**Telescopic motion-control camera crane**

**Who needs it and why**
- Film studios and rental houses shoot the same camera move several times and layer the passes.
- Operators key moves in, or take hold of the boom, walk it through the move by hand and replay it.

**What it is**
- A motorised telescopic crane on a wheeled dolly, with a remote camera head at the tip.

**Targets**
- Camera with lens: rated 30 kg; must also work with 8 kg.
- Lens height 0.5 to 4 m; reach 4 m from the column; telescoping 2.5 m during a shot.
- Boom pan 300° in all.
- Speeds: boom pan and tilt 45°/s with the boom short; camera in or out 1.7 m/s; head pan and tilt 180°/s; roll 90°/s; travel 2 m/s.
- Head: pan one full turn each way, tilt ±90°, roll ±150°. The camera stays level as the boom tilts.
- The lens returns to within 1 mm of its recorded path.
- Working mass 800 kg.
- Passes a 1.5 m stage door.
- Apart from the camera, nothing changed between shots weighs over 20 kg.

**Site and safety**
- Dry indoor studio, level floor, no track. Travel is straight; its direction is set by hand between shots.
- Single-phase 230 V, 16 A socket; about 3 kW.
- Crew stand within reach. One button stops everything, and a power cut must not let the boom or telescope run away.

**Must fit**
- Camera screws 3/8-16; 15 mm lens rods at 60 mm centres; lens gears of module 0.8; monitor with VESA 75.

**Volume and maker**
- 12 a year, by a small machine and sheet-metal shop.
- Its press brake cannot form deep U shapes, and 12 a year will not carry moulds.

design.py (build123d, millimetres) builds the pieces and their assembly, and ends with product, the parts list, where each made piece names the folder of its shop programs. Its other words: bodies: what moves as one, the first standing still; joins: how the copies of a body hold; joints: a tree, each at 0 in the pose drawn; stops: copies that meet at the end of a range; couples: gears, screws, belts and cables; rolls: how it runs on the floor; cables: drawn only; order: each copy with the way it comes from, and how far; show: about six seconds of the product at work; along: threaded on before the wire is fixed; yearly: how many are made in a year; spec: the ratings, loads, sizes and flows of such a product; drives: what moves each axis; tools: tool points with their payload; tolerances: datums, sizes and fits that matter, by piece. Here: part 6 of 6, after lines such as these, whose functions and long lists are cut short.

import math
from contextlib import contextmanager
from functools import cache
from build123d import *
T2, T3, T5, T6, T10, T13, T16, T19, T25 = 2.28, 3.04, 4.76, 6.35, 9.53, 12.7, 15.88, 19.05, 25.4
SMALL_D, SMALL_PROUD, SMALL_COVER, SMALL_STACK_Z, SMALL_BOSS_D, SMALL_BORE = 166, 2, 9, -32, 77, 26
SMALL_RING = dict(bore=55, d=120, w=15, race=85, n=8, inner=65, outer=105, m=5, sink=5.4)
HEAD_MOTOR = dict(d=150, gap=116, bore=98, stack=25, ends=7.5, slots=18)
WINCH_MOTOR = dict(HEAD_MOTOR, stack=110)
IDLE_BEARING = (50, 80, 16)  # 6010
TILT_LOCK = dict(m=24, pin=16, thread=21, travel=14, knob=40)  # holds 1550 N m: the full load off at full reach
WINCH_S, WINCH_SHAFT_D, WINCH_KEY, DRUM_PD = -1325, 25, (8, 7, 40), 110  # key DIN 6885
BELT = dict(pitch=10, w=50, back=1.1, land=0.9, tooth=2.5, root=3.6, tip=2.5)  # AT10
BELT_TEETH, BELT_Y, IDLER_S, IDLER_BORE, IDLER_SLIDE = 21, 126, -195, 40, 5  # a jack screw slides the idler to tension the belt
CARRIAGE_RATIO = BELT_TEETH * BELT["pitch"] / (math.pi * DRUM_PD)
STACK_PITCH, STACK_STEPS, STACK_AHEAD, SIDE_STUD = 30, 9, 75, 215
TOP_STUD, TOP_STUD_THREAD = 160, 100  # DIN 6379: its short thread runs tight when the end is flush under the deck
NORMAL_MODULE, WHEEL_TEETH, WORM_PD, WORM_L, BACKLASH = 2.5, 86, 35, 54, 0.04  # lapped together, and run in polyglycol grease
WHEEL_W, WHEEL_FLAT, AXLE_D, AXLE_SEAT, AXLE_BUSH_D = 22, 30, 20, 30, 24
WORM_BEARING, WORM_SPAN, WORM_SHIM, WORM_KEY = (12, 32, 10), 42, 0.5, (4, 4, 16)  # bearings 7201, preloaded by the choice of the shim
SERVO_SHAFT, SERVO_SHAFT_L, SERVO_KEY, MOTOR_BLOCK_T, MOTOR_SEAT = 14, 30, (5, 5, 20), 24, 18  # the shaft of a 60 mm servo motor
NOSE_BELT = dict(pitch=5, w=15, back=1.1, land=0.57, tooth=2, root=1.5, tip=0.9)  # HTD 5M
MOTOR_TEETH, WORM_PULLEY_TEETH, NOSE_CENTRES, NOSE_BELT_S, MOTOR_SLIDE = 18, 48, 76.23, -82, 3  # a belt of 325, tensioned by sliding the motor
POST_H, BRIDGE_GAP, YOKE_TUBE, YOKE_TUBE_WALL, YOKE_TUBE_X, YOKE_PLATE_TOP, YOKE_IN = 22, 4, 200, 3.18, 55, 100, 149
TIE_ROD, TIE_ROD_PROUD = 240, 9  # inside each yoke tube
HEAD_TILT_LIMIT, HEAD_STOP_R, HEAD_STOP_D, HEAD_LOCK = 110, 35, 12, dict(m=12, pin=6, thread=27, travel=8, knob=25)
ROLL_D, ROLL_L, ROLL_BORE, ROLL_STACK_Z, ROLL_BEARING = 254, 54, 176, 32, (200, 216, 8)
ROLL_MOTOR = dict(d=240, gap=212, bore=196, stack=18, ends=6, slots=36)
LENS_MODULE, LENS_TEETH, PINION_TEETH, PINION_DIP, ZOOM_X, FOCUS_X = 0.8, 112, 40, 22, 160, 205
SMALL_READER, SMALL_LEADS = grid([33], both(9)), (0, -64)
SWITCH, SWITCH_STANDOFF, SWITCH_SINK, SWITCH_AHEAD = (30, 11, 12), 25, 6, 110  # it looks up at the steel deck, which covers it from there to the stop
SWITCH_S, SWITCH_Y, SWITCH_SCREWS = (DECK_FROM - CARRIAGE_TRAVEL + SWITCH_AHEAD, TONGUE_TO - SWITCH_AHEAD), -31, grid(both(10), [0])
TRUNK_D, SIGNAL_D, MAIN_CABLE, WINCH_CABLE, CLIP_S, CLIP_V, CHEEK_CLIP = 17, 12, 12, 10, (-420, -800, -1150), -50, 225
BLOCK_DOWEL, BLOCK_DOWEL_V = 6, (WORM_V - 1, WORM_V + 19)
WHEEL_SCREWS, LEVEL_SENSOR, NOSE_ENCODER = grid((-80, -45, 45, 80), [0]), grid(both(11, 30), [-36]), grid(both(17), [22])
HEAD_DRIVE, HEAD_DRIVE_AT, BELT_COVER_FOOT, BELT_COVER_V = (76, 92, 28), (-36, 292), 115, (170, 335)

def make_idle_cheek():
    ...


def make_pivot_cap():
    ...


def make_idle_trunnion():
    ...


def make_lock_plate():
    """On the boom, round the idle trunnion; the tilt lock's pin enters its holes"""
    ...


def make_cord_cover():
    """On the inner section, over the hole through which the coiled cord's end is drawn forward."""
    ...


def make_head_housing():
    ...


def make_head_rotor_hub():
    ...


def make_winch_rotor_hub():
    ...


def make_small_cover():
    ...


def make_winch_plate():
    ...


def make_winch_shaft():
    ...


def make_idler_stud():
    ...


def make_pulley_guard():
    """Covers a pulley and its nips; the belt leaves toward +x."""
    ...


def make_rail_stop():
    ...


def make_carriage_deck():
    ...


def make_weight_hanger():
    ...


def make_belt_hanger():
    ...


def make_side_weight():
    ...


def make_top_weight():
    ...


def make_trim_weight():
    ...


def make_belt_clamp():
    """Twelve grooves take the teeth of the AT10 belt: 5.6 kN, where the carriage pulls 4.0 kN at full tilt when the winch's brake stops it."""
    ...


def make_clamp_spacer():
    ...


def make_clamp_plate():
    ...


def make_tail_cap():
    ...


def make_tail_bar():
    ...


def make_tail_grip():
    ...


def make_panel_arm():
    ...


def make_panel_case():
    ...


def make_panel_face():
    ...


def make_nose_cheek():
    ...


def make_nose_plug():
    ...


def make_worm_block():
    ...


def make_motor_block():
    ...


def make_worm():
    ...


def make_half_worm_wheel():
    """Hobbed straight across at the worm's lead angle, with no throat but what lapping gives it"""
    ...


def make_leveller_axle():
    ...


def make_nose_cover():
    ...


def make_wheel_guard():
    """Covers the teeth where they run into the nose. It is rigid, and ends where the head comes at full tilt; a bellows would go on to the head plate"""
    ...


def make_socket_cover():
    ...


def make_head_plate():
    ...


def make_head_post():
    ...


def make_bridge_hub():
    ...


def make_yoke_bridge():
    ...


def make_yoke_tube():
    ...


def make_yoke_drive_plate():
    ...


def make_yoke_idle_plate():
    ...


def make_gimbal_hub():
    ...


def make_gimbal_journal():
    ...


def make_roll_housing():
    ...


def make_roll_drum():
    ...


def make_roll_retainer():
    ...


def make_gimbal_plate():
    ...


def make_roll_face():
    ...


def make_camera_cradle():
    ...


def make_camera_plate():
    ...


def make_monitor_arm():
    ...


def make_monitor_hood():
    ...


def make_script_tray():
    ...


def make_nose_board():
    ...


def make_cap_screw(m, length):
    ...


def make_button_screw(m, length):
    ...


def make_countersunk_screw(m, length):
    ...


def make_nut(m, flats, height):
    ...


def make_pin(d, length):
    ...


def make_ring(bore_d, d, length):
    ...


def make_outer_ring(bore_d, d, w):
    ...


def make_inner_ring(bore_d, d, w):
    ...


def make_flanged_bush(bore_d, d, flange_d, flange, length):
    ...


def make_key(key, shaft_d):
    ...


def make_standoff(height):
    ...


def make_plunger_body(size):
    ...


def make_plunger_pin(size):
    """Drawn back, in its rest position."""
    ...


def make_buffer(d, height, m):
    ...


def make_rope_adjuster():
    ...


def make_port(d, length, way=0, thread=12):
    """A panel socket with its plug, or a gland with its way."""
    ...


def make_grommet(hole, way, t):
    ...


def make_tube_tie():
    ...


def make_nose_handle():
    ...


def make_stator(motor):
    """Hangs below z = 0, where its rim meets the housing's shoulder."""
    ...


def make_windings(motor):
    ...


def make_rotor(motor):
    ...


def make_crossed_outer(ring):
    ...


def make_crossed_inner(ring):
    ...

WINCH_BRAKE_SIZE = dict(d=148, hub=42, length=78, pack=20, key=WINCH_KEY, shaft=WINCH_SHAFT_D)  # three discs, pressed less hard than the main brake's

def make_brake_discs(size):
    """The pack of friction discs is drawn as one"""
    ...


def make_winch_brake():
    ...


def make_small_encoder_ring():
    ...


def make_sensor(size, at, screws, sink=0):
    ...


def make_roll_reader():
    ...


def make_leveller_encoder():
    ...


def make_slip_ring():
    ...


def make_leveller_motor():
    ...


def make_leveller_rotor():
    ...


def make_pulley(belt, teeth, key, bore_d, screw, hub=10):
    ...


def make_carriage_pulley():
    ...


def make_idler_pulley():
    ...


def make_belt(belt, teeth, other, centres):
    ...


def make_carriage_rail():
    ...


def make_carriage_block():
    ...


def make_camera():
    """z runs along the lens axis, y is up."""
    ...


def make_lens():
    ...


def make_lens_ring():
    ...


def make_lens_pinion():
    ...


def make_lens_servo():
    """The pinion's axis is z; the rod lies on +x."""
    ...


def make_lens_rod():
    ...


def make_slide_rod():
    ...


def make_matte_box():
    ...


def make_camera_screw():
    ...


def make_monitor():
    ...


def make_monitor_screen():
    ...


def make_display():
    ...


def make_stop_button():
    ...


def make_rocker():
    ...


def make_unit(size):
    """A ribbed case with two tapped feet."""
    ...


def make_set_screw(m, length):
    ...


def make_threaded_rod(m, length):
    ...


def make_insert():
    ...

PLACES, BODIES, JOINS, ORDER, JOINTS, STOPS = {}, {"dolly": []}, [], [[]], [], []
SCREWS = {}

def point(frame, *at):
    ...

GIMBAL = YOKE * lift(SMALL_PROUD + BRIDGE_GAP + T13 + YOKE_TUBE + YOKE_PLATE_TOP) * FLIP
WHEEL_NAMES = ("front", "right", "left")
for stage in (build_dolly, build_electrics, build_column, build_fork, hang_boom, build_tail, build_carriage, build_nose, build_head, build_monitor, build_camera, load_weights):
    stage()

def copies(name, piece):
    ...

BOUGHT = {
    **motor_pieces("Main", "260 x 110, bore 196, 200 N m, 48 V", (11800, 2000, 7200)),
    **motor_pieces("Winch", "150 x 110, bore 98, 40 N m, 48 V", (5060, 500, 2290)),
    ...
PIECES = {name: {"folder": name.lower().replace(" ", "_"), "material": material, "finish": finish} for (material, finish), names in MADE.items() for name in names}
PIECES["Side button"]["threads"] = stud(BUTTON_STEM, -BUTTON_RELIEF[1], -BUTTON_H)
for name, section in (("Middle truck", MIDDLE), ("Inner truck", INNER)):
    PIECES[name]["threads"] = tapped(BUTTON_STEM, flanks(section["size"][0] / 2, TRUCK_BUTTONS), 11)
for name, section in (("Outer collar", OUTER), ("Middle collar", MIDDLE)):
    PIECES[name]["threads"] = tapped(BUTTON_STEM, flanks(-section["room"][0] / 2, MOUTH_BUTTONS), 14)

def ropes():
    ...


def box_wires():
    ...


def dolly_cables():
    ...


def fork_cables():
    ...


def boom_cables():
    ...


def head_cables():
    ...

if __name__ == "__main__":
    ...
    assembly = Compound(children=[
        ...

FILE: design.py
        *copies("Winch motor windings", make_windings(WINCH_MOTOR)),  # Winch motor windings
        *copies("Small bearing outer ring", make_crossed_outer(SMALL_RING)),  # Small bearing outer ring
        *copies("Small bearing inner ring", make_crossed_inner(SMALL_RING)),  # Small bearing inner ring
        *copies("Winch rotor hub", make_winch_rotor_hub()),  # Winch rotor hub
        *copies("Winch motor rotor", make_rotor(WINCH_MOTOR)),  # Winch motor rotor
        *copies("Small encoder ring", make_small_encoder_ring()),  # Small encoder ring
        *copies("Small cover", make_small_cover()),  # Small cover
        *copies("Small grommet", make_grommet(14, WINCH_CABLE + 0.2, SMALL_COVER + 2)),  # Small grommet
        *copies("Small encoder reader", make_sensor((21, 26, 4.7), (38.5, 0), SMALL_READER)),  # Small encoder reader
        *copies("Winch plate", make_winch_plate()),  # Winch plate
        *copies("Winch shaft", make_winch_shaft()),  # Winch shaft
        *copies("Winch key", make_key(WINCH_KEY, WINCH_SHAFT_D)),  # Winch key
        *copies("Head post", make_head_post()),  # Head post
        *copies("Winch brake", make_winch_brake()),  # Winch brake
        *copies("Winch brake disc", make_brake_discs(WINCH_BRAKE_SIZE)),  # Winch brake disc
        *copies("Carriage pulley", make_carriage_pulley()),  # Carriage pulley
        *copies("Idler pulley", make_idler_pulley()),  # Idler pulley
        *copies("Idler stud", make_idler_stud()),  # Idler stud
        *copies("Carriage belt", make_belt(BELT, BELT_TEETH, BELT_TEETH, IDLER_S - WINCH_S)),  # Carriage belt
        *copies("Pulley guard", make_pulley_guard()),  # Pulley guard
        *copies("Idle trunnion", make_idle_trunnion()),  # Idle trunnion
        *copies("Lock plate", make_lock_plate()),  # Lock plate
        *copies("Idle cheek", make_idle_cheek()),  # Idle cheek
        *copies("Pivot bearing outer ring", make_outer_ring(*IDLE_BEARING)),  # Pivot bearing outer ring
        *copies("Pivot bearing inner ring", make_inner_ring(*IDLE_BEARING)),  # Pivot bearing inner ring
        *copies("Pivot cap", make_pivot_cap()),  # Pivot cap
        *copies("Tilt lock body", make_plunger_body(TILT_LOCK)),  # Tilt lock body
        *copies("Tilt lock pin", make_plunger_pin(TILT_LOCK)),  # Tilt lock pin
        *copies("Tail cap", make_tail_cap()),  # Tail cap
        *copies("Rope adjuster", make_rope_adjuster()),  # Rope adjuster
        *copies("Adjuster nut", make_nut(6, 10, 5.2)),  # Adjuster nut
        *copies("Cord gland", make_port(20, 24, 10.2, 15)),  # Cord gland
        *copies("Cord gland nut", make_nut(20, 24, 4)),  # Cord gland nut
        *copies("Tail bar", make_tail_bar()),  # Tail bar
        *copies("Tail grip", make_tail_grip()),  # Tail grip
        *copies("Panel arm", make_panel_arm()),  # Panel arm
        *copies("Panel case", make_panel_case()),  # Panel case
        *copies("Panel gland", make_port(16, 22, 9)),  # Panel gland
        *copies("Socket nut", make_nut(16, 19, 4)),  # Socket nut
        *copies("Insert", make_insert()),  # Insert
        *copies("Panel face", make_panel_face()),  # Panel face
        *copies("Touch display", make_display()),  # Touch display
        *copies("Emergency stop button", make_stop_button()),  # Emergency stop button
        *copies("Playback rocker", make_rocker()),  # Playback rocker
        *copies("Reset button", make_port(16, 11)),  # Reset button
        *copies("Carriage rail", make_carriage_rail()),  # Carriage rail
        *copies("Carriage block", make_carriage_block()),  # Carriage block
        *copies("Rail stop", make_rail_stop()),  # Rail stop
        *copies("Switch standoff", make_standoff(SWITCH_STANDOFF)),  # Switch standoff
        *copies("Limit switch", make_sensor(SWITCH, (0, 0), SWITCH_SCREWS, SWITCH_SINK)),  # Limit switch
        *copies("Carriage deck", make_carriage_deck()),  # Carriage deck
        *copies("Weight hanger", make_weight_hanger()),  # Weight hanger
        *copies("Belt hanger", make_belt_hanger()),  # Belt hanger
        *copies("Belt clamp", make_belt_clamp()),  # Belt clamp
        *copies("Clamp spacer", make_clamp_spacer()),  # Clamp spacer
        *copies("Clamp plate", make_clamp_plate()),  # Clamp plate
        *copies("Nose plug", make_nose_plug()),  # Nose plug
        *copies("Worm", make_worm()),  # Worm
        *copies("Worm block", make_worm_block()),  # Worm block
        *copies("Worm bearing outer ring", make_outer_ring(*WORM_BEARING)),  # Worm bearing outer ring
        *copies("Worm bearing inner ring", make_inner_ring(*WORM_BEARING)),  # Worm bearing inner ring
        *copies("Motor block", make_motor_block()),  # Motor block
        *copies("Leveller motor", make_leveller_motor()),  # Leveller motor
        *copies("Leveller motor rotor", make_leveller_rotor()),  # Leveller motor rotor
        *copies("Worm pulley", make_pulley(NOSE_BELT, WORM_PULLEY_TEETH, WORM_KEY, WORM_BEARING[0], 6, -NOSE_BELT_S - WORM_SPAN - WORM_BEARING[2])),  # Worm pulley
        *copies("Motor pulley", make_pulley(NOSE_BELT, MOTOR_TEETH, SERVO_KEY, SERVO_SHAFT, 4)),  # Motor pulley
        *copies("Small set screw", make_set_screw(4, 4)),  # Small set screw
        *copies("Leveller belt", make_belt(NOSE_BELT, WORM_PULLEY_TEETH, MOTOR_TEETH, NOSE_CENTRES)),  # Leveller belt
        *copies("Leveller axle", make_leveller_axle()),  # Leveller axle
        *copies("Half worm wheel", make_half_worm_wheel()),  # Half worm wheel
        *copies("Encoder magnet", make_pin(10, 3)),  # Encoder magnet
        *copies("Nose cheek", make_nose_cheek()),  # Nose cheek
        *copies("Axle bush", make_flanged_bush(AXLE_D, AXLE_BUSH_D, 30, 2, 6)),  # Axle bush
        *copies("Lead grommet", make_grommet(9, 6, T6)),  # Lead grommet
        *copies("Head servo drive", make_unit(HEAD_DRIVE)),  # Head servo drive
        *copies("Nose board", make_nose_board()),  # Nose board
        *copies("Nose cover", make_nose_cover()),  # Nose cover
        *copies("Nose handle", make_nose_handle()),  # Nose handle
        *copies("Wheel guard", make_wheel_guard()),  # Wheel guard
        *copies("Cord cover", make_cord_cover()),  # Cord cover
        *copies("Socket cover", make_socket_cover()),  # Socket cover
        *copies("Nose socket", make_port(16, 45)),  # Nose socket
        *copies("Head socket", make_port(25, 55)),  # Head socket
        *copies("Signal socket", make_port(25, 55)),  # Signal socket
        *copies("Video socket", make_port(16, 45)),  # Video socket
        *copies("Worm shim", make_ring(WORM_BEARING[0] + 0.1, 18, WORM_SHIM)),  # Worm shim
        *copies("Worm key", make_key(WORM_KEY, WORM_BEARING[0])),  # Worm key
        *copies("Block dowel", make_pin(BLOCK_DOWEL, 16)),  # Block dowel
        *copies("Head plate", make_head_plate()),  # Head plate
        *copies("Level sensor", make_sensor((30, 18, 12), (30, -36), LEVEL_SENSOR)),  # Level sensor
        *copies("Head housing", make_head_housing()),  # Head housing
        *copies("Head motor stator", make_stator(HEAD_MOTOR)),  # Head motor stator
        *copies("Head motor windings", make_windings(HEAD_MOTOR)),  # Head motor windings
        *copies("Head rotor hub", make_head_rotor_hub()),  # Head rotor hub
        *copies("Head motor rotor", make_rotor(HEAD_MOTOR)),  # Head motor rotor
        *copies("Slip ring", make_slip_ring()),  # Slip ring
        *copies("Slip ring rotor", make_pin(20, 26)),  # Slip ring rotor
        *copies("Slip ring sleeve", make_ring(19.5, SMALL_BORE + 0.6, 20)),  # Slip ring sleeve
        *copies("Leveller encoder", make_leveller_encoder()),  # Leveller encoder
        *copies("Bridge hub", make_bridge_hub()),  # Bridge hub
        *copies("Hub grommet", make_grommet(SMALL_BORE, 21, BRIDGE_GAP + 15)),  # Hub grommet
        *copies("Yoke bridge", make_yoke_bridge()),  # Yoke bridge
        *copies("Yoke tube", make_yoke_tube()),  # Yoke tube
        *copies("Tube tie", make_tube_tie()),  # Tube tie
        *copies("Tilt grommet", make_grommet(SMALL_BORE, 21, SMALL_COVER + 2)),  # Tilt grommet
        *copies("Yoke drive plate", make_yoke_drive_plate()),  # Yoke drive plate
        *copies("Gimbal hub", make_gimbal_hub()),  # Gimbal hub
        *copies("Yoke idle plate", make_yoke_idle_plate()),  # Yoke idle plate
        *copies("Gimbal journal", make_gimbal_journal()),  # Gimbal journal
        *copies("Head stop pin", make_buffer(HEAD_STOP_D, 10, 6)),  # Head stop pin
        *copies("Head lock body", make_plunger_body(HEAD_LOCK)),  # Head lock body
        *copies("Head lock pin", make_plunger_pin(HEAD_LOCK)),  # Head lock pin
        *copies("Slide rod", make_slide_rod()),  # Slide rod
        *copies("Camera cradle", make_camera_cradle()),  # Camera cradle
        *copies("Tie rod", make_threaded_rod(8, TIE_ROD)),  # Tie rod
        *copies("Tie rod nut", make_nut(8, 13, 6.8)),  # Tie rod nut
        *copies("Roll housing", make_roll_housing()),  # Roll housing
        *copies("Roll motor stator", make_stator(ROLL_MOTOR)),  # Roll motor stator
        *copies("Roll motor windings", make_windings(ROLL_MOTOR)),  # Roll motor windings
        *copies("Roll bearing outer ring", make_outer_ring(*ROLL_BEARING)),  # Roll bearing outer ring
        *copies("Roll bearing inner ring", make_inner_ring(*ROLL_BEARING)),  # Roll bearing inner ring
        *copies("Roll retainer", make_roll_retainer()),  # Roll retainer
        *copies("Roll drum", make_roll_drum()),  # Roll drum
        *copies("Roll motor rotor", make_rotor(ROLL_MOTOR)),  # Roll motor rotor
        *copies("Roll encoder ring", make_ring(ROLL_MOTOR["bore"], 206, 6)),  # Roll encoder ring
        *copies("Roll face", make_roll_face()),  # Roll face
        *copies("Gimbal plate", make_gimbal_plate()),  # Gimbal plate
        *copies("Roll encoder reader", make_roll_reader()),  # Roll encoder reader
        *copies("Camera plate", make_camera_plate()),  # Camera plate
        *copies("Monitor arm", make_monitor_arm()),  # Monitor arm
        *copies("Monitor", make_monitor()),  # Monitor
        *copies("Monitor screen", make_monitor_screen()),  # Monitor screen
        *copies("Monitor hood", make_monitor_hood()),  # Monitor hood
        *copies("Script tray", make_script_tray()),  # Script tray
        *copies("Camera", make_camera()),  # Camera
        *copies("Lens", make_lens()),  # Lens
        *copies("Lens gear ring", make_lens_ring()),  # Lens gear ring
        *copies("Camera screw", make_camera_screw()),  # Camera screw
        *copies("Lens rod", make_lens_rod()),  # Lens rod
        *copies("Lens servo", make_lens_servo()),  # Lens servo
        *copies("Lens servo pinion", make_lens_pinion()),  # Lens servo pinion
        *copies("Matte box", make_matte_box()),  # Matte box
        *copies("Side weight", make_side_weight()),  # Side weight
        *copies("Trim weight", make_trim_weight()),  # Trim weight
        *copies("Top weight", make_top_weight()),  # Top weight
        *copies("Side stud", make_threaded_rod(16, SIDE_STUD)),  # Side stud

        *copies("Top stud", make_threaded_rod(16, TOP_STUD)),  # Top stud
        *copies("Weight washer", make_ring(17, 30, 3)),  # Weight washer
        *copies("Weight nut", make_nut(16, 24, 14.8)),  # Weight nut
        *copies("Button screw M4x10", make_button_screw(4, 10)),  # Button screw M4x10
        *copies("Button screw M4x12", make_button_screw(4, 12)),  # Button screw M4x12
        *copies("Button screw M4x16", make_button_screw(4, 16)),  # Button screw M4x16
        *copies("Button screw M5x12", make_button_screw(5, 12)),  # Button screw M5x12
        *copies("Button screw M8x18", make_button_screw(8, 18)),  # Button screw M8x18
        *copies("Cap screw M3x8", make_cap_screw(3, 8)),  # Cap screw M3x8
        *copies("Cap screw M3x12", make_cap_screw(3, 12)),  # Cap screw M3x12
        *copies("Cap screw M3x20", make_cap_screw(3, 20)),  # Cap screw M3x20
        *copies("Cap screw M3x50", make_cap_screw(3, 50)),  # Cap screw M3x50
        *copies("Cap screw M4x16", make_cap_screw(4, 16)),  # Cap screw M4x16
        *copies("Cap screw M5x12", make_cap_screw(5, 12)),  # Cap screw M5x12
        *copies("Cap screw M5x14", make_cap_screw(5, 14)),  # Cap screw M5x14
        *copies("Cap screw M5x16", make_cap_screw(5, 16)),  # Cap screw M5x16
        *copies("Cap screw M5x20", make_cap_screw(5, 20)),  # Cap screw M5x20
        *copies("Cap screw M5x30", make_cap_screw(5, 30)),  # Cap screw M5x30
        *copies("Cap screw M5x40", make_cap_screw(5, 40)),  # Cap screw M5x40
        *copies("Cap screw M6x16", make_cap_screw(6, 16)),  # Cap screw M6x16
        *copies("Cap screw M6x20", make_cap_screw(6, 20)),  # Cap screw M6x20
        *copies("Cap screw M6x22", make_cap_screw(6, 22)),  # Cap screw M6x22
        *copies("Cap screw M6x25", make_cap_screw(6, 25)),  # Cap screw M6x25
        *copies("Cap screw M6x30", make_cap_screw(6, 30)),  # Cap screw M6x30
        *copies("Cap screw M6x40", make_cap_screw(6, 40)),  # Cap screw M6x40
        *copies("Cap screw M6x80", make_cap_screw(6, 80)),  # Cap screw M6x80
        *copies("Cap screw M6x110", make_cap_screw(6, 110)),  # Cap screw M6x110
        *copies("Cap screw M8x16", make_cap_screw(8, 16)),  # Cap screw M8x16
        *copies("Cap screw M8x20", make_cap_screw(8, 20)),  # Cap screw M8x20
        *copies("Cap screw M8x22", make_cap_screw(8, 22)),  # Cap screw M8x22
        *copies("Cap screw M8x25", make_cap_screw(8, 25)),  # Cap screw M8x25
        *copies("Cap screw M8x30", make_cap_screw(8, 30)),  # Cap screw M8x30
        *copies("Cap screw M8x35", make_cap_screw(8, 35)),  # Cap screw M8x35
        *copies("Cap screw M8x40", make_cap_screw(8, 40)),  # Cap screw M8x40
        *copies("Cap screw M8x50", make_cap_screw(8, 50)),  # Cap screw M8x50
        *copies("Cap screw M8x140", make_cap_screw(8, 140)),  # Cap screw M8x140
        *copies("Cap screw M10x20", make_cap_screw(10, 20)),  # Cap screw M10x20
        *copies("Cap screw M10x25", make_cap_screw(10, 25)),  # Cap screw M10x25
        *copies("Cap screw M10x30", make_cap_screw(10, 30)),  # Cap screw M10x30
        *copies("Cap screw M10x35", make_cap_screw(10, 35)),  # Cap screw M10x35
        *copies("Cap screw M10x40", make_cap_screw(10, 40)),  # Cap screw M10x40
        *copies("Cap screw M12x40", make_cap_screw(12, 40)),  # Cap screw M12x40
        *copies("Cap screw M16x40", make_cap_screw(16, 40)),  # Cap screw M16x40
        *copies("Countersunk screw M3x8", make_countersunk_screw(3, 8)),  # Countersunk screw M3x8
        *copies("Countersunk screw M3x12", make_countersunk_screw(3, 12)),  # Countersunk screw M3x12
        *copies("Countersunk screw M3x16", make_countersunk_screw(3, 16)),  # Countersunk screw M3x16
        *copies("Countersunk screw M4x12", make_countersunk_screw(4, 12)),  # Countersunk screw M4x12
        *copies("Countersunk screw M4x20", make_countersunk_screw(4, 20)),  # Countersunk screw M4x20
        *copies("Countersunk screw M6x18", make_countersunk_screw(6, 18)),  # Countersunk screw M6x18
        *copies("Countersunk screw M6x25", make_countersunk_screw(6, 25)),  # Countersunk screw M6x25
        *copies("Countersunk screw M6x40", make_countersunk_screw(6, 40)),  # Countersunk screw M6x40
        *copies("Countersunk screw M8x35", make_countersunk_screw(8, 35)),  # Countersunk screw M8x35
    ])

WINCH_TURN = 360 / (math.pi * DRUM_PD)  # degrees of the drum to a millimetre of the middle section
product = {
    "name": "Telescopic motion-control camera crane",
    "yearly": 12,
    "pieces": PIECES | BOUGHT | SCREWS,
    "bodies": BODIES,
    "joins": JOINS,
    "joints": JOINTS,
    "couples": [
        {"follows": "inner section", "drive": "telescope", "ratio": 1, "cable": True},
        {"follows": "winch", "drive": "telescope", "ratio": WINCH_TURN, "cable": True},
        {"follows": "idler", "drive": "winch", "between": ["Idler pulley-1", "Carriage pulley-1"], "belt": "Carriage belt-1"},
        {"follows": "carriage", "drive": "winch", "ratio": -CARRIAGE_RATIO / WINCH_TURN, "between": ["Belt clamp-1", "Carriage pulley-1"], "belt": "Carriage belt-1"},
        {"follows": "worm", "drive": "leveller", "ratio": -WHEEL_TEETH, "between": ["Worm-1", "Half worm wheel-1"]},
        {"follows": "leveller rotor", "drive": "worm", "between": ["Motor pulley-1", "Worm pulley-1"], "belt": "Leveller belt-1"},
        *({"follows": f"{name} pinion", "drive": name, "ratio": -LENS_TEETH / PINION_TEETH, "between": [f"Lens servo pinion-{k}", f"Lens gear ring-{k}"]} for k, name in ((1, "zoom"), (2, "focus"))),
    ],
    "stops": STOPS,
    "rolls": {"along": [0, -1, 0], "wheels": [[f"{name} wheel", f"Tyre-{2 * k + 1}", f"Tyre-{2 * k + 2}"] for k, name in enumerate(WHEEL_NAMES)]},
    "drives": [
        # The controller shares two thirds of the righting moment between wheels and boom tilt; at a power cut, their brakes together take as much.
        # Until scanners watch the way ahead, the drives' safe limit is 0.7 m/s, from which a blocked wheel can't tip the crane.
        *({"joint": f"{name} wheel", "by": [f"Hub motor stator-{k}", f"Hub motor rotor-{k}"], "rated": 35, "peak": 50, "speed": 920, "brake": True} for k, name in enumerate(WHEEL_NAMES, 1)),
        # The drives' safe speed limit keeps the boom's energy under 100 J: 45 deg/s retracted, 17 at full reach.
        # From there the brake alone stops it in 7 degrees, and a tilt damper takes it with no brake at all.
        {"joint": "boom pan", "by": ["Main motor stator-1", "Main motor rotor-1"], "rated": 200, "peak": 600, "speed": 45, "brake": True},
        {"joint": "boom tilt", "by": ["Main motor stator-2", "Main motor rotor-2"], "rated": 200, "peak": 600, "speed": 45, "brake": True},
        {"joint": "telescope", "by": ["Winch motor stator-1", "Winch motor rotor-1"], "rated": 725, "peak": 2000, "speed": 850, "brake": True},  # the nose runs twice as fast; until scanners watch the space ahead of it, the safe limit is 625
        {"joint": "leveller", "by": ["Leveller motor-1", "Leveller motor rotor-1"], "rated": 135, "peak": 300, "speed": 45},
        {"joint": "head pan", "by": ["Head motor stator-1", "Head motor rotor-1"], "rated": 9, "peak": 25, "speed": 180},
        {"joint": "head tilt", "by": ["Head motor stator-2", "Head motor rotor-2"], "rated": 9, "peak": 25, "speed": 180},
        {"joint": "camera roll", "by": ["Roll motor stator-1", "Roll motor rotor-1"], "rated": 20, "peak": 55, "speed": 90},
        *({"joint": name, "by": [f"Lens servo-{k}", f"Lens servo pinion-{k}"], "rated": 1.3, "peak": 2.6, "speed": 300} for k, name in ((1, "zoom"), (2, "focus"))),
    ],
    "tools": [{"on": "Camera plate-1", "at": point(GIMBAL), "payload_kg": 30}],
    # Rails: 230 V 16 A from the mains inlet, through the breaker, to both supplies. Tray, lid and dolly have an earth stud each.
    #   48 V 62 A from the motor supply, through two contactors in series, to the fuse block: 40 A for each servo drive, 15 A for the head's feed of 1.5 mm2.
    #   24 V 20 A from the logic supply for controller, drives and safety relay, and through the safety board's fuses: brakes 6.3 A, boom 8 A, sender and fan 1 A each.
    #   From the nose board, 24 V fused at 4 A for the camera and 12 V 2 A for its accessories.
    # Servo drive 1: front and left hub motor. Servo drive 2: right hub motor and boom pan. A wheel's 9 mm cable holds phases (15 A, 1.5 mm2), encoder and brake;
    #   boom pan has a 12 mm motor cable (27 A, 80 A for 2 s, 4 mm2), and 4 mm ones for its brake and its encoder.
    # Servo drive 3: boom tilt (as pan) and telescope (15 A, 40 A for 2 s, 2.5 mm2). The 17 mm power trunk holds their phases and the head's feed, the 12 mm signal trunk
    #   all else; both rise through the column to the junction boxes on the fork and the tail. Each brake hangs on its drive's brake output.
    # A brake output lifts its brake with 24 V for 0.5 s and then holds it with 12 V; the controller lifts the six brakes one after another.
    # Head servo drive, fed by the coiled cord inside the boom: leveller motor, encoder and level sensor; head pan; and by a power, a signal and a video socket
    #   through the slip ring to head tilt, roll, zoom and focus, each with its encoder, and to the camera.
    # Motion controller: both limit switches, rocker and display by the signal trunk; monitor, sender and desk socket.
    # Safety relay: the signal trunk brings it both channels of the stop button, and the reset button; the desk's stop button, or a bridging plug, lies in series.
    #   At once it has the drives ramp down and the safety board's relays set the brakes; after 1 s it takes the torque off and opens both contactors.
    #   It resets only by the button, and only if both relays and both contactors have dropped.
    "cables": ropes() + box_wires() + dolly_cables() + fork_cables() + boom_cables() + head_cables(),
    "order": ORDER[0],
    "show": [
        {"move": {"roll": 300, "boom tilt": -34, "leveller": -34, "boom pan": -30, "telescope": -350, "head pan": -70, "focus": 80}, "seconds": 2},
        {"move": {"roll": 600, "boom tilt": -20, "leveller": -20, "boom pan": 20, "telescope": 800, "head pan": -140, "head tilt": 30, "camera roll": 45, "zoom": 60}, "seconds": 2},
        {"move": dict.fromkeys(("roll", "boom tilt", "leveller", "boom pan", "telescope", "head pan", "head tilt", "camera roll", "zoom", "focus"), 0), "seconds": 2},
    ],
    "tolerances": {"together": [["Nose cheek", "Worm block"], ["Nose cheek", "Motor block"], ["Drive cheek", "Fork base"], ["Idle cheek", "Fork base"]]},
    "spec": {"grams": 800000, "volts": 230, "watts": 3000},
}
